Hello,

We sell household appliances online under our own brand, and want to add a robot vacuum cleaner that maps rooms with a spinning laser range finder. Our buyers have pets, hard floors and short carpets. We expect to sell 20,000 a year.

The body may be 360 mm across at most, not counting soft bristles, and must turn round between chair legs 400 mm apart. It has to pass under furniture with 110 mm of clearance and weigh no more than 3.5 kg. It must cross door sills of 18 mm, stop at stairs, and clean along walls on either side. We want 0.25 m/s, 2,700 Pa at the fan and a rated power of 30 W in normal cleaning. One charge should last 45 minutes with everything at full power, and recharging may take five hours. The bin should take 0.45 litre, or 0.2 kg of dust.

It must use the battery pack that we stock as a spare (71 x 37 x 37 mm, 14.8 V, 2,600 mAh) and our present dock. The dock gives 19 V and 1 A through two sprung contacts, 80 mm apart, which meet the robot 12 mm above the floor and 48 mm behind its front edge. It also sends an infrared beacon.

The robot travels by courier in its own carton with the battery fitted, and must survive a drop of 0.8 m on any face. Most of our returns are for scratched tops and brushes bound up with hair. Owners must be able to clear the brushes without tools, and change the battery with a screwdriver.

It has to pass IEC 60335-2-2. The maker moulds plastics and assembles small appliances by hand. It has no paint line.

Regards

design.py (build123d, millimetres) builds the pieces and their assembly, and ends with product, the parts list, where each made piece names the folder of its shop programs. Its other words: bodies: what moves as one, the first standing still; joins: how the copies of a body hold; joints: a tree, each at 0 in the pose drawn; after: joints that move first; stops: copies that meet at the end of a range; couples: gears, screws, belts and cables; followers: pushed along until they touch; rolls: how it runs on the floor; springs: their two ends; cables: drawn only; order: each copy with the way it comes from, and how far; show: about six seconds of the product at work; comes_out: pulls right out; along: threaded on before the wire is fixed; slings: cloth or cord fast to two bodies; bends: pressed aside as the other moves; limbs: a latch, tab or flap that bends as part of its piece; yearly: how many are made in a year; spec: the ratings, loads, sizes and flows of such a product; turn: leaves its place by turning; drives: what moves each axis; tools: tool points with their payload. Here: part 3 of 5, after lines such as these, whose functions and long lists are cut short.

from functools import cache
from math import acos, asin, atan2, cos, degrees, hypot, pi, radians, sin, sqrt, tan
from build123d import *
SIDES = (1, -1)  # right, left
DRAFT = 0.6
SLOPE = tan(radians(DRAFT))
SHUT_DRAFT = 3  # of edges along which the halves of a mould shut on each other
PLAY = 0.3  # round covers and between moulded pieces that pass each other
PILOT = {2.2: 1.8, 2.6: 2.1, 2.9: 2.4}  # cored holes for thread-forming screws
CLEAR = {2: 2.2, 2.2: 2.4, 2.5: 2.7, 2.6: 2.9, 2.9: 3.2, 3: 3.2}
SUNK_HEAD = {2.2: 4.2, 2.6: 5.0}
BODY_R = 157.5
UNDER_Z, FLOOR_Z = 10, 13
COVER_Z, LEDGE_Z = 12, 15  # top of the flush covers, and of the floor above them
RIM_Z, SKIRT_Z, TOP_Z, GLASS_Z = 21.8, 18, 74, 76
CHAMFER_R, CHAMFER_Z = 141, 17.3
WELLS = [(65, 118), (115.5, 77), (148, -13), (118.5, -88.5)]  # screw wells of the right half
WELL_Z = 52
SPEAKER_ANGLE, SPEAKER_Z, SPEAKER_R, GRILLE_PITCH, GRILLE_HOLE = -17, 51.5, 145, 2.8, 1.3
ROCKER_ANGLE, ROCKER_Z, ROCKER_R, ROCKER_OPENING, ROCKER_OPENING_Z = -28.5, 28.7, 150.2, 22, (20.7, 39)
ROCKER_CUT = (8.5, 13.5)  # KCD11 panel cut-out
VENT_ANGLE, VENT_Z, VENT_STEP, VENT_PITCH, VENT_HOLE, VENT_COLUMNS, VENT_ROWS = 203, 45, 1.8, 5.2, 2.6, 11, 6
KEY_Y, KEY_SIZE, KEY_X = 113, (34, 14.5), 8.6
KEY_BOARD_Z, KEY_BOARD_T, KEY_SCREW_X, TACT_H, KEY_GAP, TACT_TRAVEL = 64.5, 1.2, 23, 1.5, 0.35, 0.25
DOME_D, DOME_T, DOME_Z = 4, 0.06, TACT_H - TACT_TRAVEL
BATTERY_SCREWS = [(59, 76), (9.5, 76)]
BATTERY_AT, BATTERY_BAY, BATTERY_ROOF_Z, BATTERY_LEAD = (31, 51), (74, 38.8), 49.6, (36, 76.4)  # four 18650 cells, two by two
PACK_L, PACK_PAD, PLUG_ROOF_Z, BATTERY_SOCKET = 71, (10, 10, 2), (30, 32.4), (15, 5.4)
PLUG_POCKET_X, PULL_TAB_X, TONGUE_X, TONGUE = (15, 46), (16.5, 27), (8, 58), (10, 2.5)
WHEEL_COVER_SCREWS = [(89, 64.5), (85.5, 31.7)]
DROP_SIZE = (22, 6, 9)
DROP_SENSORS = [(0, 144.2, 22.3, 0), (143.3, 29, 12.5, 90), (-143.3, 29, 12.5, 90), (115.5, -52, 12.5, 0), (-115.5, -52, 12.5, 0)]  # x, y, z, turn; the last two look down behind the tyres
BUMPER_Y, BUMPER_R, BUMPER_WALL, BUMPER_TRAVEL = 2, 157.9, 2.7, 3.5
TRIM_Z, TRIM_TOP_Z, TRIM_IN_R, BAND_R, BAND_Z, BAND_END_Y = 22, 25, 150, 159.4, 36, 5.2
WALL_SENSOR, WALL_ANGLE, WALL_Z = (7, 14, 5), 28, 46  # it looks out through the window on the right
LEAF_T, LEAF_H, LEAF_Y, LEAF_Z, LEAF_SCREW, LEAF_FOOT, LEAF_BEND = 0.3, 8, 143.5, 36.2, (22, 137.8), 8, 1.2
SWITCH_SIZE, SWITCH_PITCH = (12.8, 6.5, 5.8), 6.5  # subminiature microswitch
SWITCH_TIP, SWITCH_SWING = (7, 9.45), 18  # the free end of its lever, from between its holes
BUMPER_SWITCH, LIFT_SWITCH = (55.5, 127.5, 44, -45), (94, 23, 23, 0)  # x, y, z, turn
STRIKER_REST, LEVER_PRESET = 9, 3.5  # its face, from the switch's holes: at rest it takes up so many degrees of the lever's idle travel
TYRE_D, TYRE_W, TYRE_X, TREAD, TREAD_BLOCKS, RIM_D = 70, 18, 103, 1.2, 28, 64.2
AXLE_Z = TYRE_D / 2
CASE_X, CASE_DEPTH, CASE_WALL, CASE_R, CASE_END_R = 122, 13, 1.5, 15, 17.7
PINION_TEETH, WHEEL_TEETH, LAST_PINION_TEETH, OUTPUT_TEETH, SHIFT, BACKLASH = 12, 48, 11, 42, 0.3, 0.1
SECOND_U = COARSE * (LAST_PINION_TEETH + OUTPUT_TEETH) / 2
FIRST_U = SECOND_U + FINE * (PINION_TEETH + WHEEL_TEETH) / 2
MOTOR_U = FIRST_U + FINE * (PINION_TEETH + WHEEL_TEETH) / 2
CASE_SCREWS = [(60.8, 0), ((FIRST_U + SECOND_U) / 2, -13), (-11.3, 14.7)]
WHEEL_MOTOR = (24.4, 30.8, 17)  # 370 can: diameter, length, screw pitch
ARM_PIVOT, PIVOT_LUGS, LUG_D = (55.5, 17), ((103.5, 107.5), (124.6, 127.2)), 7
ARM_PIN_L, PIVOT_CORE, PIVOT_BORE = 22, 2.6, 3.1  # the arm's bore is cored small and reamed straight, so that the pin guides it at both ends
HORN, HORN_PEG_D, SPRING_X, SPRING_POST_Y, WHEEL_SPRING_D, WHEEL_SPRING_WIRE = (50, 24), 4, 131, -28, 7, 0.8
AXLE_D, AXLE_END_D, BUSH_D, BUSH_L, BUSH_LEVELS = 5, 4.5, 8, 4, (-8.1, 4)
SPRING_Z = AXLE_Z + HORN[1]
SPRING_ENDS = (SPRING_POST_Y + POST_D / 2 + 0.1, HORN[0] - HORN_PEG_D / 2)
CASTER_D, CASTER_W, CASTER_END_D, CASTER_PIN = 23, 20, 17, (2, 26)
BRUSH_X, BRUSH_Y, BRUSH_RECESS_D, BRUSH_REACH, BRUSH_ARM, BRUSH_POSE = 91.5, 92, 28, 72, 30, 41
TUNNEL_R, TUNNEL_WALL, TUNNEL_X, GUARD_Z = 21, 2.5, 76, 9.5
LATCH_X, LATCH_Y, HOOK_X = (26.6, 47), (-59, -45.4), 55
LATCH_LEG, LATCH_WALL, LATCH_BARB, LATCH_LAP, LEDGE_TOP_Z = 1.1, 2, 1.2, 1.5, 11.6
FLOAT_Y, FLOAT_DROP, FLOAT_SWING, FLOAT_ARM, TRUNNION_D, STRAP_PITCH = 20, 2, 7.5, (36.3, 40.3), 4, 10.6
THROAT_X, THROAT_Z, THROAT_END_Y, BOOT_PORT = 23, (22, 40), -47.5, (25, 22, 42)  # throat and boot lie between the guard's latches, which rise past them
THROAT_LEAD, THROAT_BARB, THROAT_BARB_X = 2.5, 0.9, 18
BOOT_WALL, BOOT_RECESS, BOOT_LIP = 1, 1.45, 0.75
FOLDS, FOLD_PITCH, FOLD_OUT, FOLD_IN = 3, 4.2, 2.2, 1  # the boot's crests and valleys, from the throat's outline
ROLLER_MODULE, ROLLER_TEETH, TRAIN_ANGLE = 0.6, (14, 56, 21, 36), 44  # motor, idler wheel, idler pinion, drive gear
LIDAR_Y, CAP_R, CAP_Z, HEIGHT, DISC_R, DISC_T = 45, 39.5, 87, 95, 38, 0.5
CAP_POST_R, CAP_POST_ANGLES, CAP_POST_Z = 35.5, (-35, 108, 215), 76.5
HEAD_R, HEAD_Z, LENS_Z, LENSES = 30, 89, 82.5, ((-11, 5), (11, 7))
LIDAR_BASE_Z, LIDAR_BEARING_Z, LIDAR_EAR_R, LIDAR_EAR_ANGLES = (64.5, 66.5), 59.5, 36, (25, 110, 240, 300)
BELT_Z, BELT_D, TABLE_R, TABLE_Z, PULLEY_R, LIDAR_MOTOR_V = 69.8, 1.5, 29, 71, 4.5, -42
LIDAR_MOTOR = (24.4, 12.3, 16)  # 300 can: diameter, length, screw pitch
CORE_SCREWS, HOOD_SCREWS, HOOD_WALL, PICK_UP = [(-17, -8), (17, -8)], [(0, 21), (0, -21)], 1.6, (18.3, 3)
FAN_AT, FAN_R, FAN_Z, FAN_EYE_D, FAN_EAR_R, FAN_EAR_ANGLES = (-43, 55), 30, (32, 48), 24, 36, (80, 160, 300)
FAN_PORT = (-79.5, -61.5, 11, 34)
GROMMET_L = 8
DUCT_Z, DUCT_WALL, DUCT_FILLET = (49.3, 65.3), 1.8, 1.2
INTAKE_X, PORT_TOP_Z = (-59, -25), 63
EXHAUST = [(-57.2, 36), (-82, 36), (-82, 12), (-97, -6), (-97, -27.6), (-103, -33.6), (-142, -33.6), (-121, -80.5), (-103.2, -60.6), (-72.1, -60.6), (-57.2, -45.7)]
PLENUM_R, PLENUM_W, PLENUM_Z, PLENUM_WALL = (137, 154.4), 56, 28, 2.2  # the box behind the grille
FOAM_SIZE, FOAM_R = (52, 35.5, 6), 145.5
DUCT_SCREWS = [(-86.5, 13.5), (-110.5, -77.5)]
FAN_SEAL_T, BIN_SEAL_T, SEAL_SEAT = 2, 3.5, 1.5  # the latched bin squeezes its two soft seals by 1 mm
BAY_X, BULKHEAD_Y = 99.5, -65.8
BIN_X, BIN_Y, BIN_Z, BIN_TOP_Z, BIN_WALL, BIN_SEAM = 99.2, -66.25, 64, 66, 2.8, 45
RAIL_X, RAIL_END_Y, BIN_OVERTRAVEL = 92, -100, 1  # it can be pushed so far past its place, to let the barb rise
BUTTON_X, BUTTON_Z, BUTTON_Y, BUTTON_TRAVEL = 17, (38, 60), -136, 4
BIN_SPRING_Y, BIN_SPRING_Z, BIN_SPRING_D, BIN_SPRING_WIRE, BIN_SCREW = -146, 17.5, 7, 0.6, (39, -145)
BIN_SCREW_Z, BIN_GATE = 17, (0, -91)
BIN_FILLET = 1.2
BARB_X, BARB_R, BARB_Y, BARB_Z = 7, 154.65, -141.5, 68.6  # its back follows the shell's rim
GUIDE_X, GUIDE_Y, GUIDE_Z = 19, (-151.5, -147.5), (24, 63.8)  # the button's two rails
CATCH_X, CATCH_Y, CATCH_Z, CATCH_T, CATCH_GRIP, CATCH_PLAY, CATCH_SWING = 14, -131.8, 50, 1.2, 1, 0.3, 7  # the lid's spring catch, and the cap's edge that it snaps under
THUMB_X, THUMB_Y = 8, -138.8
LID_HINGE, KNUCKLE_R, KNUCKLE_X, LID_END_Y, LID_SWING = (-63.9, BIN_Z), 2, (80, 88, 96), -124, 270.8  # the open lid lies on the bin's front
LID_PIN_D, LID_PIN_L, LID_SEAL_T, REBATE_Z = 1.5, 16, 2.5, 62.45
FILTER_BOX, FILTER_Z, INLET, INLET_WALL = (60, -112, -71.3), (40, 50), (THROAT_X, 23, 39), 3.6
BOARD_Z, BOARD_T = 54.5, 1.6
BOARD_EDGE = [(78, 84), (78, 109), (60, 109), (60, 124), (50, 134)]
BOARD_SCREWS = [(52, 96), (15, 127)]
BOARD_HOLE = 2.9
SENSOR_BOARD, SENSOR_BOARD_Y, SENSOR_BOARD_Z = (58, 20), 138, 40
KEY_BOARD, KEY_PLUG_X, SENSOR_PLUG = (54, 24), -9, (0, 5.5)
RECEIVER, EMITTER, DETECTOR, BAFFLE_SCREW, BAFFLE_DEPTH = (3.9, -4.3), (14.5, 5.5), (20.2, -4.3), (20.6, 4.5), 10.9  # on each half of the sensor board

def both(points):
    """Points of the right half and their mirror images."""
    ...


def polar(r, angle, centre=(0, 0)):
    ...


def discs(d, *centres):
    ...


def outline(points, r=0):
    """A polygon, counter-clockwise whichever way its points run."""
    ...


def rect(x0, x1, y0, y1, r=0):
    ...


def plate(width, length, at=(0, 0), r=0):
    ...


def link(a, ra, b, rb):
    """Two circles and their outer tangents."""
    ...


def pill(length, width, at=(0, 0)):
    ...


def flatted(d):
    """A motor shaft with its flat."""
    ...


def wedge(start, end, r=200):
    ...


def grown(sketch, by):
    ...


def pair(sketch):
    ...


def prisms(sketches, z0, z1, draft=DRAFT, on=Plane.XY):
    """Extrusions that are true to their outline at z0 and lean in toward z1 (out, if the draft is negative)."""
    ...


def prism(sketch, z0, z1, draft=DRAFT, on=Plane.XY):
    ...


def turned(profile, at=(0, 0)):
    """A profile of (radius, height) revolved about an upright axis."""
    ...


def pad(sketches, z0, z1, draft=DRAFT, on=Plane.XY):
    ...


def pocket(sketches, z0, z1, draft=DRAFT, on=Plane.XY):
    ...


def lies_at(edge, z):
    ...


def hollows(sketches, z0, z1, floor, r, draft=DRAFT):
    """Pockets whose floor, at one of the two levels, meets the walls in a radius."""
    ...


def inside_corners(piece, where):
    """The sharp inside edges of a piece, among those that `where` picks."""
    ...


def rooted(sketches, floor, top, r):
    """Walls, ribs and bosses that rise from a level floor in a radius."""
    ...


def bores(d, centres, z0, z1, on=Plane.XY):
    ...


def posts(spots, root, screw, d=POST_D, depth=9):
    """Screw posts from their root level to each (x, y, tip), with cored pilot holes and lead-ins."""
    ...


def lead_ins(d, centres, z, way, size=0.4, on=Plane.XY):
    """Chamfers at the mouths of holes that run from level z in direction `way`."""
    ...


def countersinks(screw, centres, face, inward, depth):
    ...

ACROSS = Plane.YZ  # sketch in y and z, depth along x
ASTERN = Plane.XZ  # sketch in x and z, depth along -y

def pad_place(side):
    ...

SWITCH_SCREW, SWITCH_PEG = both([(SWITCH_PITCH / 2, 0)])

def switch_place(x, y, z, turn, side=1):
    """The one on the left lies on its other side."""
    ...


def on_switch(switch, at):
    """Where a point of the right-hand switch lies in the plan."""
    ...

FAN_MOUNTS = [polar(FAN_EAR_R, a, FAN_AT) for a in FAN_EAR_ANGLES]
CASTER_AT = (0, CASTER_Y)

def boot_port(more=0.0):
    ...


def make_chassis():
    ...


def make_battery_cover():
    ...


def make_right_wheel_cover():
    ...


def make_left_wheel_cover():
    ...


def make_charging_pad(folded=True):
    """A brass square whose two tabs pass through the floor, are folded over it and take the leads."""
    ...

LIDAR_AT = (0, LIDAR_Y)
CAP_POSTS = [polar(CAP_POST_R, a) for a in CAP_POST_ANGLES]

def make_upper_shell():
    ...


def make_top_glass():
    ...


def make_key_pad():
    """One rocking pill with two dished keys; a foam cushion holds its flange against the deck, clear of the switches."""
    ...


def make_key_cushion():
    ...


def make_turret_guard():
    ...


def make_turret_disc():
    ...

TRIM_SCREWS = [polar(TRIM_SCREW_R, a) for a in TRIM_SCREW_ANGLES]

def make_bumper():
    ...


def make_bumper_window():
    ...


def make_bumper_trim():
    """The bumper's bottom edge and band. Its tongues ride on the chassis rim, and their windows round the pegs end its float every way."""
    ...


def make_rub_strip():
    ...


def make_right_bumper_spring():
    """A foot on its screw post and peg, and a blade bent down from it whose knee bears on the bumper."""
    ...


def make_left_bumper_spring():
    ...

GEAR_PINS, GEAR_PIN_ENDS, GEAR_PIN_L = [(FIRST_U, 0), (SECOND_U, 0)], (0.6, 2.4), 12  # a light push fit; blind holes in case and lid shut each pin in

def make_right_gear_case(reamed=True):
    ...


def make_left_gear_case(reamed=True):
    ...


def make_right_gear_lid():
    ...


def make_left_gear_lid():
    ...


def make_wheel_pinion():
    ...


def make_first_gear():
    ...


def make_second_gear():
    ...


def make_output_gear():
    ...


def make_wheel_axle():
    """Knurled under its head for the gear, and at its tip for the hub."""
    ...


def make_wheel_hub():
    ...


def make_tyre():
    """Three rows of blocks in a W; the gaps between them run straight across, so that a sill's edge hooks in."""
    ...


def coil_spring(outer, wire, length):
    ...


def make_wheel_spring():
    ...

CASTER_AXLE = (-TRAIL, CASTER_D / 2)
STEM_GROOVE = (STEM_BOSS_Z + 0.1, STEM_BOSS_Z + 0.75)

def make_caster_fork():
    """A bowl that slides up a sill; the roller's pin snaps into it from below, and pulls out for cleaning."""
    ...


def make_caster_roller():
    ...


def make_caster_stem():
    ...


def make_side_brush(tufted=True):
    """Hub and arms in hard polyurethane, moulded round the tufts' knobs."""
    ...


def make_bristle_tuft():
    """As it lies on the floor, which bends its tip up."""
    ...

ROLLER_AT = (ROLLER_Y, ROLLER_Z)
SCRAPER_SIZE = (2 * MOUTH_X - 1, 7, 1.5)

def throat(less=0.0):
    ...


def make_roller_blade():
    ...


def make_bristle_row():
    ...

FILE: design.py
def make_guard_latch():
    """A finger well, drawn in x and z about its middle. Pinching the two wells bends their inner legs inward, which draws the barbs off the housing's ledges."""
    (x0, x1), roof = LATCH_X, 20.5
    half, face, catch = (LATCH_Y[1] - LATCH_Y[0]) / 2, x0 + LATCH_LEG, LEDGE_TOP_Z
    well = outline([(x0, 6), (face, 6), (face, roof - LATCH_WALL), (x1 - LATCH_WALL, roof - LATCH_WALL), (x1 - LATCH_WALL, GUARD_Z - 2), (x1, GUARD_Z - 2), (x1, GUARD_Z),
                    (x1 + 5, GUARD_Z), (x1 + 5, GUARD_Z + 1.5), (x1, GUARD_Z + 1.5), (x1, roof), (x0, roof)])
    barb = outline([(x0, GUARD_Z + PLAY), (face, GUARD_Z + PLAY), (face, catch), (face + LATCH_BARB, catch), (face + LATCH_BARB, catch + 0.5), (face, catch + 3), (x0, catch + 3)])
    with BuildPart() as latch:
        for k in SIDES:
            pad(well, 0, k * half, 0.5)
            pocket(rect(face, face + 4.6, roof - LATCH_WALL - 1, roof + 1), k * (half - LATCH_LAP - PLAY), k * half, 0)  # lets the ledge past
            pad(barb, 0, k * (half + LATCH_LAP), 0.5)
    return latch.part


def flat_piece(sketch, thickness):
    with BuildPart() as piece:
        pad(sketch, 0, thickness, 0)
    return piece.part


def make_scraper():
    return flat_piece(plate(*SCRAPER_SIZE[:2], r=0.5), SCRAPER_SIZE[2])


def strap_outline():
    return pill(STRAP_PITCH + 6, 6) - discs(CLEAR[2.6], *both([(STRAP_PITCH / 2, 0)]))


def make_pivot_strap():
    return flat_piece(strap_outline(), 1)


def make_suction_boot():
    """Thin bellows from the housing's throat through the bulkhead, into whose recess its flange is pressed; the lip of its cuff is stretched over the throat's barbs. Drawn in x and z."""
    cuff, flange = -THROAT_END_Y, -BULKHEAD_Y - BOOT_RECESS
    lip = [(throat, -1.5, 1.2, cuff - 5.4), (throat, -1.5, 1.5 + BOOT_LIP, cuff - 4.4), (throat, -FOLD_OUT, FOLD_OUT + BOOT_LIP, cuff - THROAT_LEAD - 0.2)]
    groove = [(throat, -FOLD_OUT, FOLD_OUT - THROAT_BARB - 0.1, cuff - THROAT_LEAD - 0.1)]
    folds = [(throat, less, BOOT_WALL, cuff + 0.5 + FOLD_PITCH * k / 2) for k, less in enumerate((-FOLD_OUT, FOLD_IN) * FOLDS)]
    port = lambda less: boot_port(-less)
    stages = [*lip, *groove, *folds, (port, 0.4, BOOT_WALL, cuff + 13.4), (port, -0.2, 1.3, cuff + 14.4), (port, -0.2, 1.3, flange + 1.2)]
    with BuildPart() as boot:
        for inner, mode in ((0, Mode.ADD), (1, Mode.SUBTRACT)):
            loft([Pos(0, 0, z) * section(less + inner * wall).faces()[0] for section, less, wall, z in stages], ruled=True, mode=mode)
        pad(boot_port(2.3) - boot_port(-0.5), flange, flange + 1.2, 0)
    return boot.part


# ---------------------------------------------------------------- lidar, about its own axis
LIDAR_MOTOR_AT = (0, LIDAR_MOTOR_V)
LIDAR_EARS = [polar(LIDAR_EAR_R, a) for a in LIDAR_EAR_ANGLES]
LIDAR_MOTOR_SCREWS = both([(LIDAR_MOTOR[2] / 2, LIDAR_MOTOR_V)])
COIL_Z, COIL_H, COIL_GAP, COIL_D = LIDAR_BEARING_Z - 1.5, 5, 0.3, (14, 16)  # fixed and turning coil
TURNING_COIL_Z = COIL_Z + COIL_H + COIL_GAP


def make_lidar_base():
    low, high = LIDAR_BASE_Z
    with BuildPart() as base:
        pad([link((0, 0), 20, LIDAR_MOTOR_AT, 14)] + [link((0, 0), 12, ear, 4) for ear in LIDAR_EARS], low, high, 0)
        pad(discs(36), low, COIL_Z - 1.8)
        bores(32.12, [(0, 0)], LIDAR_BEARING_Z, high)  # bonded seat of a 6804 bearing
        pocket(discs(32.12), LIDAR_BEARING_Z + 2.8, high, -2)  # lead-in
        pad([(discs(39.6) - discs(35)) & wedge(a, a + (12 if a else 6)) for a in range(0, 360, 24)], high, high + 1.7, 2)  # teeth that give the head its angle; the narrow one is zero
        pocket(discs(29.5), LIDAR_BEARING_Z, COIL_Z, 3)
        pad(discs(COIL_D[0] + 2.4) - discs(COIL_D[0] + 0.1), COIL_Z, COIL_Z + 0.8, 0)  # centres the fixed coil
        pocket(plate(10.6, 5.2, r=0.6), COIL_Z - 2, COIL_Z, 0)  # its plug passes here
        bores(6.5, [LIDAR_MOTOR_AT], low, high)
        bores(CLEAR[2], LIDAR_MOTOR_SCREWS, low, high)
        bores(CLEAR[2.6], LIDAR_EARS, low, high)
    return base.part


def make_lidar_turntable():
    groove = BELT_Z - BELT_D / 2 - 0.1
    with BuildPart() as table:
        add(turned([(COIL_D[0] / 2 + 0.5, LIDAR_BEARING_Z), (9.8, LIDAR_BEARING_Z), (9.94, LIDAR_BASE_Z[1] - 2.9), (9.94, LIDAR_BASE_Z[1]), (11.5, LIDAR_BASE_Z[1]), (11.6, TABLE_Z - 2),
                    (TABLE_R - 2.1, TABLE_Z - 2), (TABLE_R - 2, groove - 1.1), (HEAD_R + 0.3, groove - 1.1), (HEAD_R + 0.3, groove), (TABLE_R + 0.03, groove), (TABLE_R - 0.03, TABLE_Z - 0.3),
                    (HEAD_R - 1.75, TABLE_Z - 0.3), (HEAD_R - 1.85, TABLE_Z + 2.4), (HEAD_R - 3.1, TABLE_Z + 2.4), (HEAD_R - 3.2, TABLE_Z), (COIL_D[1] / 2 + 0.3, TABLE_Z),
                    (COIL_D[1] / 2 + 0.05, TURNING_COIL_Z), (COIL_D[0] / 2 + 0.4, TURNING_COIL_Z)]))  # the turning coil sits on this shoulder, which sets its air gap
        posts([(*at, TABLE_Z + 4.5) for at in CORE_SCREWS], TABLE_Z - 1, 2.2, 4.4, 5.8)
        pocket(plate(4.2, 4.2, PICK_UP), TABLE_Z - 2, TABLE_Z, 0)
        posts([(*at, HEAD_Z - HOOD_WALL) for at in HOOD_SCREWS], TABLE_Z - 1, 2.2, 4.4, 10)
    return table.part


def make_lidar_hood():
    """Its rim is the upper flange of the belt's groove."""
    low = TABLE_Z - 0.3
    with BuildPart() as hood:
        add(turned([(HEAD_R - 1.6, low), (HEAD_R + 0.3, low), (HEAD_R + 0.3, low + 1), (HEAD_R, low + 1.3), (HEAD_R - 0.2, HEAD_Z - 1), (HEAD_R - 1.2, HEAD_Z), (0, HEAD_Z),
                    (0, HEAD_Z - HOOD_WALL), (HEAD_R - 1.8, HEAD_Z - HOOD_WALL)]))
        fillet(inside_corners(hood, lambda e: lies_at(e, HEAD_Z - HOOD_WALL)), HOOD_WALL / 2)
        countersinks(2.2, HOOD_SCREWS, HEAD_Z, -1, HOOD_WALL)
        for x, d in LENSES:
            bores(d, [(x, LENS_Z)], -35, -15, ASTERN)
    return hood.part


def make_lidar_pulley():
    low, high = BELT_Z - 2.6, BELT_Z + 1.8
    with BuildPart() as pulley:
        add(turned([(0, low), (PULLEY_R - 1.5, low), (PULLEY_R - 1.5, low + 0.8), (PULLEY_R + 1, low + 0.8), (PULLEY_R + 1, BELT_Z - 1), (PULLEY_R, BELT_Z - 0.75),
                    (PULLEY_R, BELT_Z + 0.75), (PULLEY_R + 1, BELT_Z + 1), (PULLEY_R + 1, high), (0, high)]))
        pocket(flatted(1.98), low, high, 0)
    return pulley.part


def make_lidar_belt():
    with BuildPart() as belt:
        path = (Pos(0, 0, BELT_Z) * link((0, 0), TABLE_R + BELT_D / 2, LIDAR_MOTOR_AT, PULLEY_R + BELT_D / 2)).wires()[0]
        with BuildSketch(Plane(path @ 0, z_dir=path % 0)):
            Circle(BELT_D / 2)
        sweep(path=path)
    return belt.part


def make_ranging_core():
    low = TABLE_Z + 4.5
    with BuildPart() as core:
        pad(rect(-20.5, 20.5, -16, 16, 4), low, low + 1.2, 0)
        pad(rect(-16, 16, 2, 15, 2), low + 1.2, LENS_Z + 4, 0)
        pad(plate(8, 8, (0, -8)), low + 1.2, low + 2.4, 0)
        pad(plate(3.4, 3.4, PICK_UP), TABLE_Z - 1.8, low, 0)  # optical pick-up over the base's teeth
        for x, d in LENSES:
            pad(discs(d, (x, LENS_Z)), -23.5, -14, 0, ASTERN)
        bores(CLEAR[2.2], CORE_SCREWS, low, low + 1.2)
    return core.part


def make_link_coil(low, high, d):
    with BuildPart() as coil:
        pad(discs(d) - discs(4), low, high, 0)
    return coil.part


# ---------------------------------------------------------------- fan and duct
def intake(less=0.0):
    x0, x1 = INTAKE_X
    return rect(x0 + less, x1 - less, BULKHEAD_Y + 0.5 - 2 * less, FAN_AT[1]) + discs(x1 - x0 - 2 * less, ((x0 + x1) / 2, FAN_AT[1]))


def exhaust(less=0.0):
    return outline([tuple(e @ 0)[:2] for e in grown(outline(EXHAUST), -less).wire().order_edges()], DUCT_FILLET) if less else outline(EXHAUST)


def plenum(less=0.0):
    """It is open toward the skirt, which it all but touches."""
    return Rot(0, 0, VENT_ANGLE) * rect(PLENUM_R[0] + less, 170, less - PLENUM_W / 2, PLENUM_W / 2 - less) & discs(2 * PLENUM_R[1] + 2 * less)


def plenum_room():
    room = prism(plenum(PLENUM_WALL), PLENUM_Z + DUCT_WALL, DUCT_Z[1], -DRAFT)
    return room.fillet(DUCT_WALL / 2, [e for e in room.edges() if hypot(*tuple(e @ 0.5)[:2]) < PLENUM_R[1] and not lies_at(e, DUCT_Z[1])])


def fan_ports():
    return [discs(FAN_EYE_D, FAN_AT), rect(*FAN_PORT, 1.5)]


def make_duct_tray():
    """Two channels: from the bin's filter to the fan's eye, and from the fan to the box behind the grille. Neither is narrower than 280 mm2."""
    low, high = DUCT_Z
    (x1, y1), (x2, y2) = DUCT_SCREWS
    with BuildPart() as tray:
        pad(intake() + exhaust() + plenum(), low, high)
        pad(plenum(), low, PLENUM_Z)
        pad([link((x1, y1), 3.6, (x1 + 8, y1), 5), link((x2, y2), 3.6, (x2 - 4, y2 + 7), 5)], low, low + DUCT_WALL, 0)
        hollows([intake(DUCT_WALL + 0.1), exhaust(DUCT_WALL + 0.1)], low + DUCT_WALL, high, low + DUCT_WALL, DUCT_WALL / 2, -DRAFT)
        add(plenum_room(), mode=Mode.SUBTRACT)
        pocket(fan_ports(), low, low + DUCT_WALL + 1, 0)
        bores(CLEAR[2.6], DUCT_SCREWS, low, low + DUCT_WALL)
    return tray.part


def make_duct_lid():
    high, spigot = DUCT_Z[1], DUCT_WALL + 0.15
    with BuildPart() as lid:
        pad(intake() + exhaust() + plenum(), high, high + DUCT_WALL, 0)
        pad([intake(spigot) & rect(-130, 0, -55, 90), exhaust(spigot) & rect(-115, 0, -90, 90)], high, high - 0.6, 0)  # locates it for welding
        pad(intake(spigot) & rect(-130, 0, BULKHEAD_Y + 0.5, BULKHEAD_Y + 2), high, PORT_TOP_Z, 0)  # backs the top of the bin's seal
    return lid.part


def fan_seal_outline():
    return (discs(FAN_EYE_D + 9, FAN_AT) + grown(rect(*FAN_PORT), 3.2) + link(FAN_AT, 4, (FAN_PORT[1] - 3, FAN_PORT[3] - 3), 4)) - fan_ports()


def make_fan_seal():
    return flat_piece(fan_seal_outline(), FAN_SEAL_T)


def bin_seal_outline():
    x0, x1 = INTAKE_X
    return rect(x0 - 1.5, x1 + 1.5, DUCT_Z[0] - 1.5, BIN_TOP_Z, 1) - rect(x0 + 1.5, x1 - 1.5, DUCT_Z[0] + 1.5, PORT_TOP_Z + 0.3, 1)


def make_bin_seal():
    return flat_piece(bin_seal_outline(), BIN_SEAL_T)


def make_exhaust_foam():
    return flat_piece(plate(*FOAM_SIZE[:2], r=1), FOAM_SIZE[2])


def make_fan_housing():
    (low, high), (x0, x1, y0, y1) = FAN_Z, FAN_PORT
    with BuildPart() as fan:
        pad(discs(2 * FAN_R, FAN_AT) + rect(x0 - 2, x1 + 2, y0 - 2, FAN_AT[1] - 3, 2), low, high, 0)
        pad([link(at, 5, FAN_AT, 9) for at in FAN_MOUNTS], low, low + 2, 0)
        pad(discs(30, FAN_AT), low - 15, low, 0)
        pad(discs(40, FAN_AT), low - 16.6, low - 15, 0)
        pocket(discs(2 * FAN_R - 3, FAN_AT) + rect(x0, x1, y0, FAN_AT[1] - 5), low + 2, high - 1.5, 0)
        pocket(fan_ports(), high - 1.5, high, 0)
        bores(3.05, [FAN_AT], low - 13, low + 2)
        bores(6, FAN_MOUNTS, low, low + 2)
    return fan.part


def make_fan_impeller():
    low, high = FAN_Z[0] + 2.5, FAN_Z[1] - 2.3
    with BuildPart() as impeller:
        add(turned([(0, FAN_Z[0] - 12.9), (1.5, FAN_Z[0] - 12.9), (1.5, low), (24, low), (24, low + 1.2), (6, low + 1.2), (3, low + 6), (0, low + 6)]))
        pad([Rot(0, 0, a) * Pos(9.5, 0) * Rot(0, 0, -48) * rect(0, 16, -0.5, 0.5) for a in range(0, 360, 40)], low + 1.2, high - 1, 0)
        pad(discs(48) - discs(FAN_EYE_D), high - 1, high, 0)
    return impeller.part


def make_grommet():
    with BuildPart() as grommet:
        add(turned([(1.9, 0), (4.5, 0), (4.5, 3), (3, 3), (3, 5), (4.5, 5), (4.5, GROMMET_L), (1.9, GROMMET_L)]))
    return grommet.part


# ---------------------------------------------------------------- dust bin
BIN_R = BODY_R - 0.2
BIN_SCREWS = both([BIN_SCREW])
BIN_FACE = Plane(Pos(0, BIN_Y - BIN_Z * SLOPE) * Rot(-DRAFT, 0, 0) * ASTERN.location)


def bin_outline(less=0.0):
    return discs(2 * (BIN_R - less)) & rect(-BIN_X + less, BIN_X - less, -170, BIN_Y - less)


def button_outline(more=0.0):
    return rect(-BUTTON_X - more, BUTTON_X + more, -165, BUTTON_Y + more)


def guides(more=0.0):
    return pair(rect(BUTTON_X - 2, GUIDE_X + more, GUIDE_Y[0] - more, GUIDE_Y[1] + more))


def inlet():
    return rect(-INLET[0], INLET[0], *INLET[1:], 3)


def chamfer_cone(lift):
    rise = (CHAMFER_Z - UNDER_Z) / (BODY_R - CHAMFER_R)
    return turned([(0, UNDER_Z + lift), (CHAMFER_R, UNDER_Z + lift), (170, UNDER_Z + lift + rise * (170 - CHAMFER_R)), (170, 80), (0, 80)])


def button_way():
    """The well of the button and of the lid's catch, outside the dust room."""
    return prism(rect(-BUTTON_X - PLAY, BUTTON_X + PLAY, -165, LID_END_Y - 0.1, BIN_FILLET) + guides(0.2), BIN_Z, UNDER_Z)


def spout_seat():
    return INTAKE_X[0] - 2.5, INTAKE_X[1] + 2.5


def seal_seats():
    """Sunk into the bin's front, where it meets the seals on the bulkhead."""
    return prism(boot_port(4.7) + rect(*spout_seat(), BOOT_PORT[2], BIN_Z + 0.1), 0, -BIN_Y + 5, 0, ASTERN) & prism(plate(200, 200), SEAL_SEAT, -70, 0, BIN_FACE)


def bin_notches():
    """In the rim: for the button at the back, and for the lid's spout at the front."""
    return [button_way() & prism(rect(-30, 30, -170, -130), BUTTON_Z[0] - BUTTON_TRAVEL, BIN_Z, 0),
            prism(rect(INTAKE_X[0] - PLAY, INTAKE_X[1] + PLAY, BIN_Y - 4, BIN_Y + 1), DUCT_Z[0] - PLAY, BIN_Z, -DRAFT)]


def knuckle(low, high):
    """A hinge eye in y and z, with its neck between two levels."""
    return discs(2 * KNUCKLE_R, LID_HINGE) + rect(BIN_Y - 0.9, LID_HINGE[0], low, high)


@cache
def make_dust_bin():
    floor = UNDER_Z + BIN_WALL + 0.1
    with BuildPart() as tub:
        # the back runs on past the sides to meet the shell
        wings = wedge(-55, -BIN_SEAM - 0.3) & (discs(2 * BIN_R) - discs(2 * BIN_R - 5.4))
        add((prism(bin_outline() + pair(wings), BIN_Z, UNDER_Z) & chamfer_cone(0)).cut(*prisms(pair(rect(BIN_X - 0.45, 170, -170, 0)), 0, SKIRT_Z + PLAY, 0)))
        pad(pair(wings & rect(BIN_X + PLAY, 170, -170, 0)), BIN_Z, BIN_TOP_Z, 0)
        skid = outline([(20, -129), (27, -129), (35, -148), (20, -151)])
        add([s & chamfer_cone(-1.8) & prism(rect(-50, 50, -160, -120), UNDER_Z, 20, 0) for s in prisms(pair(skid), 15.5, UNDER_Z)])
        room = prism(bin_outline(BIN_WALL), BIN_Z, UNDER_Z) & chamfer_cone(floor - UNDER_Z)
        well = prism(rect(-GUIDE_X - 2.6, GUIDE_X + 2.6, -165, LID_END_Y + 2.4, 3.6), UNDER_Z, BIN_Z + 1)
        rails = pair(rect(RAIL_X - 2.4, 105, RAIL_END_Y - BIN_OVERTRAVEL - 2.1, -60))
        add(room.cut(well), mode=Mode.SUBTRACT)
        fillet(inside_corners(tub, lambda e: room.distance_to(e @ 0.5) < 0.01), BIN_FILLET)
        add([rail & prism(bin_outline(2), BIN_Z, UNDER_Z) for rail in prisms(rails, UNDER_Z + 1, COVER_Z + 2.2, 0)])
        pocket(pair(rect(RAIL_X - PLAY, 105, RAIL_END_Y - BIN_OVERTRAVEL, -60)), UNDER_Z, COVER_Z + 0.1, 0)
        # well of the release button, with the spring's cup
        add([button_way() & room, *bin_notches()], mode=Mode.SUBTRACT)
        pocket(rect(-25, 25, LID_END_Y - 2.25, LID_END_Y + 5), REBATE_Z - 1.65, BIN_Z, -DRAFT)  # under the cap's ledge
        add([s & chamfer_cone(1) for s in prisms(discs(BIN_SPRING_D + 3.6, (0, BIN_SPRING_Y)), UNDER_Z, BIN_SPRING_Z + 6) + prisms(discs(9, *BIN_SCREWS), BIN_SCREW_Z + 2.3, UNDER_Z, -DRAFT)])
        pocket(discs(BIN_SPRING_D + 0.4, (0, BIN_SPRING_Y)), BIN_SPRING_Z, BIN_SPRING_Z + 7, -DRAFT)
        pocket(discs(5.6, *BIN_SCREWS), UNDER_Z, BIN_SCREW_Z)
        bores(CLEAR[2.6], BIN_SCREWS, BIN_SCREW_Z, BIN_SCREW_Z + 3)
        # front wall: hinge ears and inlet
        for side in SIDES:
            pad(knuckle(BIN_Z - KNUCKLE_R + 0.1, BIN_Z), side * (KNUCKLE_X[1] + PLAY), side * KNUCKLE_X[2], 0, ACROSS)
        face = BIN_Y - INLET_WALL - (BIN_Z - floor) * SLOPE
        add(rooted([rect(-INLET[0] - 8, INLET[0] + 8, face, face + 1.8)], floor, BOOT_PORT[2] + 5, BIN_FILLET))
        pocket(inlet(), -BIN_Y - 1, -BIN_Y + 5, 0, ASTERN)
        add(seal_seats(), mode=Mode.SUBTRACT)
        bores(LID_PIN_D + 0.2, [LID_HINGE], -105, 105, ACROSS)
        pocket(bin_outline(1.1) & rect(-105, 105, LID_END_Y, 0), REBATE_Z, BIN_Z, 0)  # seat of the lid's seal
        # underside: the seam round the well, and the ring round the gate
        seam = rect(-20, 20, -170, -134, 4)
        add(prism((seam - grown(seam, -0.5)) & discs(2 * BIN_R - 5), 0, 20, 0) - chamfer_cone(0.3), mode=Mode.SUBTRACT)
        pocket(discs(5.6, BIN_GATE) - discs(4.4, BIN_GATE), UNDER_Z, UNDER_Z + 0.3, 0)
    return tub.part


def catch_seat():
    return rect(-CATCH_X - PLAY, CATCH_X + PLAY, CATCH_Y - CATCH_GRIP - 0.5, LID_END_Y - PLAY)


def make_bin_cap():
    with BuildPart() as cap:
        pad(discs(2 * BIN_R) & rect(-BIN_X, BIN_X, -170, LID_END_Y - PLAY) & rect(-93, 93, -170, 0), BIN_Z, BIN_TOP_Z)
        ledge = outline([(LID_END_Y + y, z) for y, z in ((-2.1, BIN_Z), (-2, REBATE_Z - 1.6), (3.6, REBATE_Z - 1.6), (3.6, REBATE_Z), (0.1 - PLAY, REBATE_Z), (-PLAY, BIN_Z))])
        add(prism(ledge, -BIN_X, BIN_X, 0, ACROSS) & prism(bin_outline(BIN_WALL + 0.15), BIN_Z, REBATE_Z - 2))  # the lid's seal shuts on this ledge
        pad((discs(2 * BIN_R) - discs(2 * (BIN_R - 2))) & rect(-BUTTON_X, BUTTON_X, -170, 0), BIN_Z, BUTTON_Z[1])
        pocket(rect(-BARB_X - PLAY, BARB_X + PLAY, -160, BARB_Y + PLAY) & discs(2 * (BARB_R + PLAY)), BIN_Z, BIN_TOP_Z, 0)
        pocket(rect(-CATCH_X - PLAY, CATCH_X + PLAY, CATCH_Y, LID_END_Y - 0.1) + rect(-THUMB_X, THUMB_X, THUMB_Y, CATCH_Y + 3, 2), REBATE_Z - 2, BIN_TOP_Z, 0)  # for the lid's catch and a fingertip
        pocket(catch_seat(), BIN_Z, BIN_Z + CATCH_PLAY, 0)
        posts([(*at, BIN_SCREW_Z + 2.3) for at in BIN_SCREWS], BIN_Z + 1, 2.6, 4.8, 12)
    return cap.part


def filter_outline(less=0.0):
    x, rear, front = FILTER_BOX
    return rect(-x + less, x - less, rear + less, front - less, 4 - less)


def lid_port():
    return rect(INTAKE_X[0] + 2, INTAKE_X[1] - 2, DUCT_Z[0] + DUCT_WALL, PORT_TOP_Z)


def catch_loop(less=0.0):
    """The lid's catch in y and z: a U whose rear leg springs forward."""
    front, rear = LID_END_Y - PLAY - less, CATCH_Y + PLAY + less
    loop = outline([(front + 0.1, BIN_TOP_Z + 6), (front - 0.3, CATCH_Z + less), (rear + 2.5 - 0.16 * less, CATCH_Z + less), (rear - 0.94, BIN_TOP_Z + 6)], 2 - less)
    return loop & rect(-150, -100, 0, BIN_TOP_Z)


def catch_width():
    return prism(rect(-CATCH_X, CATCH_X, -140, -120), BIN_TOP_Z, CATCH_Z - 1, SHUT_DRAFT)

def make_bin_lid():
    """It holds the filter; its spout takes the clean air through the bin's wall to the seal on the bulkhead."""
    with BuildPart() as lid:
        spout = rect(*INTAKE_X, FILTER_BOX[2] - 1, BIN_Y - SEAL_SEAT - 0.1)
        pad((bin_outline() & rect(-105, 105, LID_END_Y, BIN_Y - 0.2)) - rect(*spout_seat(), BIN_Y - SEAL_SEAT - 0.1, 0), BIN_Z, BIN_TOP_Z, 0)
        pad(filter_outline(), BIN_Z, FILTER_Z[0])
        fillet(inside_corners(lid, lambda e: lies_at(e, BIN_Z)), 0.9)
        pad(spout, BIN_Z, DUCT_Z[0])
        hollows(filter_outline(1.7), FILTER_Z[0], BIN_Z, BIN_Z, 0.9)
        pad([plate(1.3, 6, (x, y)) for x in (-18, 40) for y in (FILTER_BOX[1] + 4, FILTER_BOX[2] - 4)], FILTER_Z[1], BIN_Z, -DRAFT)  # stops for the filter
        pocket(lid_port(), -BIN_Y - 1, -FILTER_BOX[2] + 3, 0, ASTERN)
        for side in SIDES:
            pad(knuckle(BIN_Z, BIN_TOP_Z), side * KNUCKLE_X[0], side * KNUCKLE_X[1], 0, ACROSS)
        bores(LID_PIN_D - 0.06, [LID_HINGE], -105, 105, ACROSS)
        # the catch: two barbs snap under the cap and keep the seal squeezed; a fingertip pushes the lip between them forward
        add(prism(catch_loop() - catch_loop(CATCH_T), -20, 20, 0, ACROSS) & catch_width())
        lip = rect(-THUMB_X + PLAY, THUMB_X - PLAY, CATCH_Y - 0.8, CATCH_Y + 1) + rect(-CATCH_X + 0.2, CATCH_X - 0.2, CATCH_Y + PLAY - 0.05, CATCH_Y + 1)
        pad([rect(-CATCH_X + 0.2, CATCH_X - 0.2, LID_END_Y - 1, LID_END_Y), lip], BIN_Z, BIN_TOP_Z, 0)
        barb = outline([(CATCH_Y + 1, BIN_Z), (CATCH_Y - CATCH_GRIP, BIN_Z), (CATCH_Y - CATCH_GRIP, BIN_Z - 0.4), (CATCH_Y + 1.7, BIN_Z - 5)])
        for side in SIDES:
            pad(barb, side * (THUMB_X + 0.5), side * (CATCH_X - 0.5), 0, ACROSS)
    return lid.part


def lid_seal_outline():
    outer, inner = (bin_outline(1.3 + less) & rect(-105, 105, LID_END_Y + 0.2 + less, 0) for less in (0, 3.3))
    return outer - inner - rect(*INTAKE_X, BIN_Y - 6, BIN_Y) - rect(*spout_seat(), BIN_Y - SEAL_SEAT - 0.2, BIN_Y)


def make_lid_seal():
    return flat_piece(lid_seal_outline(), LID_SEAL_T)


def inlet_seal_outline():
    return boot_port(3.7) - boot_port(1.2)


def make_inlet_seal():
    return flat_piece(inlet_seal_outline(), BIN_SEAL_T)


def make_filter():
    """Pleated HEPA pack with a pull tab; its 1.5 mm foam edge is squeezed by a third in the lid, which holds and seals it."""
    (low, high), (x, rear, front) = FILTER_Z, FILTER_BOX
    with BuildPart() as cartridge:
        pad(filter_outline(1.2), low, high)
        pad(plate(16, 1, (0, rear + 3.2)), low, low - 5, 0)
        for z0, z1, first in ((low, high - 1.5, -x + 6), (high, low + 1.5, -x + 8)):
            pocket([plate(1.6, front - rear - 8, (first + 4 * k, (front + rear) / 2)) for k in range(27)], z0, z1, 0)
    return cartridge.part


def button_scoop():
    return rect(-BUTTON_X + 2, BUTTON_X - 2, BUTTON_Z[0] + 2.2, BUTTON_Z[1] - 2, 1.5)


def make_bin_button():
    """A finger scoop that slides down; its barb, with a 12 degree ramp in front, stands behind the shell's rim. Its rails reach up to the barb, so that it cannot cock."""
    low, high = BUTTON_Z
    with BuildPart() as button:
        pad(button_outline() & discs(2 * BODY_R + 1), high, low)
        for end in GUIDE_Z:
            pad(guides(), high, end)
        barb = outline([(-160, high - 1), (BARB_Y, high - 1), (BARB_Y - 0.1, BIN_TOP_Z), (0.8 - BARB_R, BARB_Z), (-160, BARB_Z)])
        ribs = rect(-BARB_X, BARB_X, -160, 2.4 - BARB_R) + [plate(2, 20, (x, -150)) for x in (1 - BARB_X, 0, BARB_X - 1)]
        add(prism(barb, -10, 10, 0, ACROSS) & prism(ribs & discs(2 * BARB_R), high - 1, BARB_Z + 1))
        pad(discs(BIN_SPRING_D - 1.4, (0, BIN_SPRING_Y)) - discs(3, (0, BIN_SPRING_Y)), low, low - 3, 0)
        pocket(button_scoop(), BODY_R + 1, -BUTTON_Y + 2, on=ASTERN)
        fillet(inside_corners(button, lambda e: abs((e @ 0.5).Y - BUTTON_Y + 2) < 0.01), 1)
    return button.part


def make_bin_spring():
    return coil_spring(BIN_SPRING_D, BIN_SPRING_WIRE, BUTTON_Z[0] - BIN_SPRING_Z)


FLAP_SIZE = (2 * INLET[0] + 4, INLET[2] - INLET[1] + 6, 0.5)


def make_inlet_flap():
    return flat_piece(plate(*FLAP_SIZE[:2], r=1), FLAP_SIZE[2])


# ---------------------------------------------------------------- boards
BOARD_OUTLINE = BOARD_EDGE + [(-x, y) for x, y in BOARD_EDGE[::-1]]
KEY_BOARD_HOLES = both([(KEY_SCREW_X, 0)])


def make_main_board():
    return flat_piece(outline(BOARD_OUTLINE) - discs(BOARD_HOLE, *both(BOARD_SCREWS)), BOARD_T)


def make_key_board():
    return flat_piece(plate(*KEY_BOARD) - discs(CLEAR[2.2], *KEY_BOARD_HOLES), KEY_BOARD_T)


def make_sensor_board():
    return flat_piece(plate(*SENSOR_BOARD) - discs(CLEAR[2.2], *both([BAFFLE_SCREW])), BOARD_T)


def make_sensor_baffle():
    """A black cell for each emitter, detector and dock receiver; the septum lets each receiver see only its own side."""
    front = BOARD_T + BAFFLE_DEPTH
    cells = [rect(*cell, 0.9) for cell in ((0.65, 10.3, -8, -0.6), (11.6, 15.2, -8, -0.6), (16.5, 24, -8, -0.6), (11.6, 17.4, 0.7, 8))]
    apertures = [rect(2.4, 9.8, RECEIVER[1] - 2.5, RECEIVER[1] + 2.5, 0.5), discs(3.4, DETECTOR), discs(3, EMITTER)]
    with BuildPart() as baffle:
        pad(rect(-25.3, 25.3, -9.3, 0.7) + pair(rect(10.3, 18.7, 0, 9.3)), BOARD_T, front)
        pad(discs(4.8, *both([BAFFLE_SCREW])), BOARD_T, BOARD_T + 7.5)
        hollows([half for cell in cells for half in pair(cell)], BOARD_T, front - 1.2, front - 1.2, 0.6)
        pocket([half for hole in apertures for half in pair(hole)], front - 2, front, 0)
        pocket(discs(PILOT[2.2], *both([BAFFLE_SCREW])), BOARD_T, BOARD_T + 6.2)
        lead_ins(PILOT[2.2], both([BAFFLE_SCREW]), BOARD_T, 1, 0.3)
    return baffle.part


# ---------------------------------------------------------------- bought parts
def make_screw(d, length, head_d, head_h, point=0.8):
    """Pan head with a cross recess; the shank points down from the bearing face."""
    with BuildPart() as screw:
        add(turned([(0, -length), (d * (0.1 if point > 0.5 else 0.38), -length), (d / 2, point * d - length), (d / 2, 0), (head_d / 2, 0), (head_d / 2, head_h * 0.55), (head_d / 3, head_h), (0, head_h)]))
        pocket(plate(d, d / 4) + plate(d / 4, d), head_h * 0.4, head_h, 0)
    return screw.part


def make_sunk_screw(d, length):
    head = SUNK_HEAD[d] / 2
    with BuildPart() as screw:
        add(turned([(0, -length), (d / 5, -length), (d / 2, d / 2 - length), (d / 2, d / 2 - head), (head, 0), (0, 0)]))
        pocket(plate(d, d / 4) + plate(d / 4, d), -0.7, 0, 0)
    return screw.part


def make_pin(d, length):
    with BuildPart() as pin:
        add(turned([(0, 0), (0.4 * d, 0), (d / 2, d / 10), (d / 2, length - d / 10), (0.4 * d, length), (0, length)]))
    return pin.part


def make_ring(bore, outer, length):
    return flat_piece(discs(outer) - discs(bore), length)


def make_clip():
    return flat_piece(discs(7) - discs(3.2) - outline([(0, -1.3), (4, -1.9), (4, 1.9), (0, 1.3)]), 0.6)


def make_motor_can(size, screw, boss_d, shaft_d, encoder=False):
    """Its mounting face lies at z = 0 and the can below it."""
    d, length, pitch = size
    with BuildPart() as can:
        add(turned([(0, -length), (d / 2, -length), (d / 2, -0.6), (d / 2 - 0.6, 0), (boss_d / 2, 0), (boss_d / 2, 1.4), (0, 1.4)]))
        pad([plate(0.5, 2.4, (k * (d / 2 - 3), 0)) for k in SIDES], -length, -length - 2, 0)
        if encoder:
            pad(discs(d - 1), -length - 2, -length - 3.2, 0)
            pad(plate(10, 3, (0, 8.5)), -length - 3.2, -length - 7, 0)
        bores(shaft_d + 0.05, [(0, 0)], -length - 4, 2)
        bores(screw, [(0, k * pitch / 2) for k in SIDES], -4, 0)
    return can.part


def make_motor_shaft(size, shaft_d, reach, encoder=False):
    with BuildPart() as shaft:
        pad(discs(shaft_d), -size[1] - (4 if encoder else 0), 1.6, 0)
        pad(flatted(shaft_d), 1.6, reach, 0)
        if encoder:
            pad(discs(12), -size[1] - 4, -size[1] - 6.5, 0)
    return shaft.part


def make_battery():
    with BuildPart() as pack:
        pad(plate(37, 37, r=9), -PACK_L / 2, PACK_L / 2, 0, ACROSS)
        pad(rect(18.3, 18.8, -16, 0) + rect(18.3, 27, -16, -15.5), *(x - BATTERY_AT[0] for x in PULL_TAB_X), 0, ACROSS)  # pull tab
    return pack.part


def make_battery_pad():
    return flat_piece(plate(*PACK_PAD[:2], r=2), PACK_PAD[2])


def make_battery_socket():
    """It snaps into the roof of the plug's pocket, and is drawn with the pack's plug in it."""
    (width, depth), (low, high) = BATTERY_SOCKET, PLUG_ROOF_Z
    half = [(width / 2, low - 8), (width / 2, low - 3), (width / 2 + 0.5, low - 0.1), (width / 2, low - 0.1), (width / 2, high), (width / 2 + 1.5, high), (width / 2 + 1.5, high + 1.5)]
    with BuildPart() as socket:
        pad(outline(half + [(-x, z) for x, z in half[::-1]]), -depth / 2, depth / 2, 0, ASTERN)
    return socket.part


def make_microswitch():
    """Lying on its side, with the origin between its holes and the plunger toward +y."""
    length, height, thickness = SWITCH_SIZE
    with BuildPart() as switch:
        pad(rect(-length / 2, length / 2, -1.5, height - 1.5), 0, thickness, 0)
        pad([plate(0.9, 3.5, (x, -3.2)) for x in (-5, 0, 5)], 2.5, 3.3, 0)
        bores(2.3, [SWITCH_SCREW, SWITCH_PEG], 0, thickness)
    return switch.part


LEVER_ROOT = (-5.4, SWITCH_SIZE[1] - 1.2)
LEVER_PRESSED = Pos(*LEVER_ROOT) * Rot(0, 0, -LEVER_PRESET) * Pos(*LEVER_ROOT).inverse()


def make_switch_lever():
    with BuildPart() as lever:
        pad(link(LEVER_ROOT, 0.3, SWITCH_TIP, 0.2), 1, SWITCH_SIZE[2] - 1, 0)
    return lever.part


def make_drop_sensor():
    with BuildPart() as sensor:
        pad(plate(DROP_SIZE[0] - 0.15, DROP_SIZE[1] - 0.15), 0, DROP_SIZE[2], -DRAFT)
        pocket([plate(10, 4, (-4.5, 0)), plate(6, 4, (6.5, 0))], 0, 0.6, 0)
    return sensor.part


def make_wall_sensor():
    """It looks along z, from its face at z = 0."""
    width, height, depth = WALL_SENSOR
    with BuildPart() as sensor:
        pad(plate(width, height, r=0.5), 0, -depth, 0)
        bores(3.2, [(0, k * 3.2) for k in SIDES], 0, -0.6)
    return sensor.part


def make_speaker():
    with BuildPart() as speaker:
        add(turned([(0, 0), (6, 0), (6, 2.5), (10, 4), (10, 5.5), (9, 5.5), (3, 4.3), (0, 4.7)]))
    return speaker.part


def make_rocker_switch():
    """KCD11; the panel's face lies at z = 0."""
    with BuildPart() as switch:
        pad(plate(10.5, 15, r=0.6), 0, 1.6, 0)
        pad(plate(*ROCKER_CUT), -11, 0, 0)
        pad(pair(outline([(ROCKER_CUT[1] / 2, -2), (ROCKER_CUT[1] / 2 + 0.5, -2), (ROCKER_CUT[1] / 2, -6)])), -2, 2, 0, ACROSS)  # spring clips
        pad(outline([(-5.2, 1.6), (5.2, 1.6), (5.2, 2.2), (0, 2.6), (-5.2, 4.6)]), -3.4, 3.4, 0, ACROSS)
        pad([plate(3.6, 0.6, (0, k * 3)) for k in SIDES], -11, -16, 0)
    return switch.part


def make_tact_switch():
    with BuildPart() as switch:
        pad(plate(5.2, 5.2), 0, TACT_H - 0.1, 0)
        bores(DOME_D + 0.1, [(0, 0)], DOME_Z, TACT_H)
    return switch.part


def make_tact_dome():
    with BuildPart() as dome:
        with BuildSketch(Plane.XZ):
            with BuildLine():
                TangentArc((0, TACT_H), (DOME_D / 2, DOME_Z + DOME_T), tangent=(1, 0))
                TangentArc((0, TACT_H - DOME_T), (DOME_D / 2, DOME_Z), tangent=(1, 0))
                Line((0, TACT_H), (0, TACT_H - DOME_T))
                Line((DOME_D / 2, DOME_Z), (DOME_D / 2, DOME_Z + DOME_T))
            make_face()
        revolve(axis=Axis.Z)
    return dome.part


# ---------------------------------------------------------------- places
UP, DOWN, AHEAD, BEHIND, RIGHT, LEFT = [0, 0, 1], [0, 0, -1], [0, 1, 0], [0, -1, 0], [1, 0, 0], [-1, 0, 0]
HEAD_DOWN = Rot(180, 0, 0)
LIDAR, BUMPER, CASTER = Pos(*LIDAR_AT), Pos(0, BUMPER_Y), Pos(*CASTER_AT)
ROLLER = Pos(0, *ROLLER_AT) * Rot(TRAIN_ANGLE, 0, 0)
SENSORS = Plane((0, SENSOR_BOARD_Y, SENSOR_BOARD_Z + SENSOR_BOARD[1] / 2), x_dir=LEFT, z_dir=AHEAD).location
WALL_SENSOR_R = BUMPER_R - BUMPER_WALL - (WALL_Z - TRIM_TOP_Z) * SLOPE - 0.05
FLAP_Z = (INLET[1] + INLET[2]) / 2 + 1.5
FLAP_Y = BIN_Y - INLET_WALL - (BIN_Z - FLAP_Z) * SLOPE


def sideways(side, x, y, z):
    """A piece whose own z points outward, on the right or the left."""
    return Plane((side * x, y, z), x_dir=(0, side, 0), z_dir=(side, 0, 0)).location


def in_case(side, u=0.0, v=0.0, w=0.0, turn=None):
    return sideways(side, CASE_X, 0, AXLE_Z) * Pos(side * u, v, w) * Rot(0, 0, 0 if turn is None else 90 - side * (90 - turn))


def radial(angle, r, z, lean=0.0):
    return Rot(0, 0, angle) * Pos(r, 0, z) * Rot(0, -lean, 0) * ACROSS.location


def brush_place(k):
    return Pos(SIDES[k] * BRUSH_X, BRUSH_Y) * Rot(0, 0, 90 - SIDES[k] * (90 - BRUSH_POSE))


if __name__ == "__main__":
    screw, small_screw, shell_screw = make_screw(2.6, 8, 4.9, 2.15), make_screw(2.2, 6.5, 4.2, 1.8), make_screw(2.9, 9.5, 5.5, 2.4)
    long_screw, sunk_screw, small_sunk_screw = make_screw(2.6, 16, 4.9, 2.15), make_sunk_screw(2.6, 8), make_sunk_screw(2.2, 8)
    wheel_motor, wheel_rotor = make_motor_can(WHEEL_MOTOR, 3, 6.5, 2, True), make_motor_shaft(WHEEL_MOTOR, 2, 6.5, True)
    first_gear, second_gear, output_gear, pinion = make_first_gear(), make_second_gear(), make_output_gear(), make_wheel_pinion()
    tyre, hub, brush, tuft, bristles, blade = make_tyre(), make_wheel_hub(), make_side_brush(), make_bristle_tuft(), make_bristle_row(), make_roller_blade()
    assembly = Compound(children=[
        Location() * make_chassis(),  # Chassis-1
        Location() * make_upper_shell(),  # Upper shell-1
        Location() * make_top_glass(),  # Top glass-1
        *[Pos(*at, WELL_Z - 2) * HEAD_DOWN * shell_screw for at in both(WELLS)],  # Shell screw
        Pos(0, KEY_Y) * make_key_pad(),  # Key pad-1
        Pos(0, KEY_Y, KEY_BOARD_Z) * make_key_board(),  # Key board-1
        *[Pos(side * KEY_X, KEY_Y, KEY_BOARD_Z + KEY_BOARD_T) * make_tact_switch() for side in SIDES],  # Key switch
        *[Pos(side * KEY_X, KEY_Y, KEY_BOARD_Z + KEY_BOARD_T) * make_tact_dome() for side in SIDES],  # Key switch dome
        Pos(0, KEY_Y, KEY_BOARD_Z + KEY_BOARD_T) * make_key_cushion(),  # Key cushion-1
        *[Pos(side * KEY_SCREW_X, KEY_Y, KEY_BOARD_Z) * HEAD_DOWN * small_screw for side in SIDES],  # Key board screw
        LIDAR * make_turret_guard(),  # Turret guard-1
        LIDAR * Pos(0, 0, HEIGHT - DISC_T) * make_turret_disc(),  # Turret disc-1
        *[LIDAR * Pos(*at, CAP_POST_Z - 2) * HEAD_DOWN * small_screw for at in CAP_POSTS],  # Turret screw
        Location() * make_battery_cover(),  # Battery cover-1
        Pos(*BATTERY_AT, COVER_Z + 18.5) * make_battery(),  # Battery-1
        *[sideways(side, PACK_L / 2 + side * BATTERY_AT[0], BATTERY_AT[1], COVER_Z + 18.5) * make_battery_pad() for side in SIDES],  # Battery pad
        Pos(*BATTERY_LEAD) * make_battery_socket(),  # Battery socket-1
        *[Pos(*at, UNDER_Z) * HEAD_DOWN * sunk_screw for at in BATTERY_SCREWS],  # Battery cover screw
        *[pad_place(side) * make_charging_pad() for side in SIDES],  # Charging pad
        *[Pos(x, y, z) * Rot(0, 0, turn) * make_drop_sensor() for x, y, z, turn in DROP_SENSORS],  # Drop sensor
        radial(SPEAKER_ANGLE, SPEAKER_R - (SPEAKER_Z - FLOOR_Z + 1) * SLOPE, SPEAKER_Z, DRAFT) * make_speaker(),  # Speaker-1
        radial(ROCKER_ANGLE, ROCKER_R - 0.1, ROCKER_Z) * make_rocker_switch(),  # Rocker switch-1
        Pos(0, 0, BOARD_Z) * make_main_board(),  # Main board-1
        *[Pos(*at, BOARD_Z + BOARD_T) * screw for at in both(BOARD_SCREWS)],  # Board screw
        SENSORS * make_sensor_board(),  # Sensor board-1
        SENSORS * make_sensor_baffle(),  # Sensor baffle-1
        *[SENSORS * Pos(*at) * HEAD_DOWN * small_screw for at in both([BAFFLE_SCREW])],  # Baffle screw

        BUMPER * make_bumper(),  # Bumper-1
        BUMPER * make_bumper_window(),  # Bumper window-1
        BUMPER * make_bumper_trim(),  # Bumper trim-1
        BUMPER * make_rub_strip(),  # Rub strip-1
        BUMPER * radial(WALL_ANGLE, WALL_SENSOR_R, WALL_Z, DRAFT) * make_wall_sensor(),  # Wall sensor-1
        *[BUMPER * Pos(*at, TRIM_Z) * HEAD_DOWN * small_sunk_screw for at in TRIM_SCREWS],  # Trim screw
        Location() * make_right_bumper_spring(),  # Right bumper spring-1
        Location() * make_left_bumper_spring(),  # Left bumper spring-1
        *[Pos(*at, LEAF_Z + LEAF_T) * screw for at in both([LEAF_SCREW])],  # Bumper spring screw
        *[switch_place(*BUMPER_SWITCH, side) * make_microswitch() for side in SIDES],  # Bumper switch
        *[switch_place(*BUMPER_SWITCH, side) * LEVER_PRESSED * make_switch_lever() for side in SIDES],  # Bumper switch lever

        Location() * make_right_wheel_cover(),  # Right wheel cover-1
        Location() * make_left_wheel_cover(),  # Left wheel cover-1
        *[Pos(*at, UNDER_Z) * HEAD_DOWN * sunk_screw for at in both(WHEEL_COVER_SCREWS)],  # Wheel cover screw
        *[sideways(side, PIVOT_LUGS[1][1] - ARM_PIN_L, *ARM_PIVOT) * make_pin(3, ARM_PIN_L) for side in SIDES],  # Arm pin
        in_case(1) * make_right_gear_case(),  # Right gear case-1
        in_case(-1) * make_left_gear_case(),  # Left gear case-1
        in_case(1) * make_right_gear_lid(),  # Right gear lid-1
        in_case(-1) * make_left_gear_lid(),  # Left gear lid-1
        *[in_case(side, *at, CASE_DEPTH + CASE_WALL) * small_sunk_screw for side in SIDES for at in CASE_SCREWS],  # Gear lid screw
        *[in_case(side, MOTOR_U) * wheel_motor for side in SIDES],  # Wheel motor
        *[in_case(side, MOTOR_U, turn=180 / PINION_TEETH) * wheel_rotor for side in SIDES],  # Wheel rotor
        *[in_case(side, MOTOR_U, k * WHEEL_MOTOR[2] / 2, CASE_WALL) * make_screw(3, 5, 5.6, 2.4, 0.12) for side in SIDES for k in SIDES],  # Wheel motor screw
        *[in_case(side, MOTOR_U, turn=180 / PINION_TEETH) * pinion for side in SIDES],  # Wheel pinion
        *[in_case(side, *at, end) * make_pin(2, GEAR_PIN_L) for side in SIDES for at, end in zip(GEAR_PINS, GEAR_PIN_ENDS)],  # Gear pin
        *[in_case(side, FIRST_U, turn=180 / PINION_TEETH) * first_gear for side in SIDES],  # First gear
        *[in_case(side, SECOND_U, turn=0) * second_gear for side in SIDES],  # Second gear
        *[in_case(side, turn=0) * output_gear for side in SIDES],  # Output gear
        *[in_case(side) * make_wheel_axle() for side in SIDES],  # Wheel axle
        *[in_case(side, w=level) * make_ring(AXLE_D + 0.05, BUSH_D, BUSH_L) for side in SIDES for level in BUSH_LEVELS],  # Axle bush
        *[in_case(side, w=TYRE_X - CASE_X) * hub for side in SIDES],  # Wheel hub
        *[Pos(side * (TYRE_X + TYRE_W / 2), 0, AXLE_Z) * ACROSS.location * tyre for side in SIDES],  # Tyre
        *[Pos(side * SPRING_X, SPRING_ENDS[0], SPRING_Z) * Rot(-90, 0, 0) * make_wheel_spring() for side in SIDES],  # Wheel spring
        *[Pos(side * SPRING_X, SPRING_POST_Y, SPRING_Z + 4) * make_ring(3.2, 9, 0.8) for side in SIDES],  # Spring washer
        *[Pos(side * SPRING_X, SPRING_POST_Y, SPRING_Z + 4.8) * screw for side in SIDES],  # Spring post screw
        *[switch_place(*LIFT_SWITCH, side) * make_microswitch() for side in SIDES],  # Lift switch
        *[switch_place(*LIFT_SWITCH, side) * make_switch_lever() for side in SIDES],  # Lift switch lever
        *[Pos(*at, switch[2] + SWITCH_SIZE[2]) * make_screw(2.2, 13, 4.2, 1.8) for switch in (LIFT_SWITCH, BUMPER_SWITCH) for at in both([on_switch(switch, SWITCH_SCREW)])],  # Switch screw

        CASTER * make_caster_fork(),  # Caster fork-1
        CASTER * make_caster_stem(),  # Caster stem-1
        CASTER * Pos(0, 0, STEM_GROOVE[0]) * make_clip(),  # Caster clip-1
        CASTER * Pos(0, *CASTER_AXLE) * ACROSS.location * make_caster_roller(),  # Caster roller-1
        CASTER * Pos(-CASTER_PIN[1] / 2, *CASTER_AXLE) * ACROSS.location * make_pin(*CASTER_PIN),  # Caster pin-1
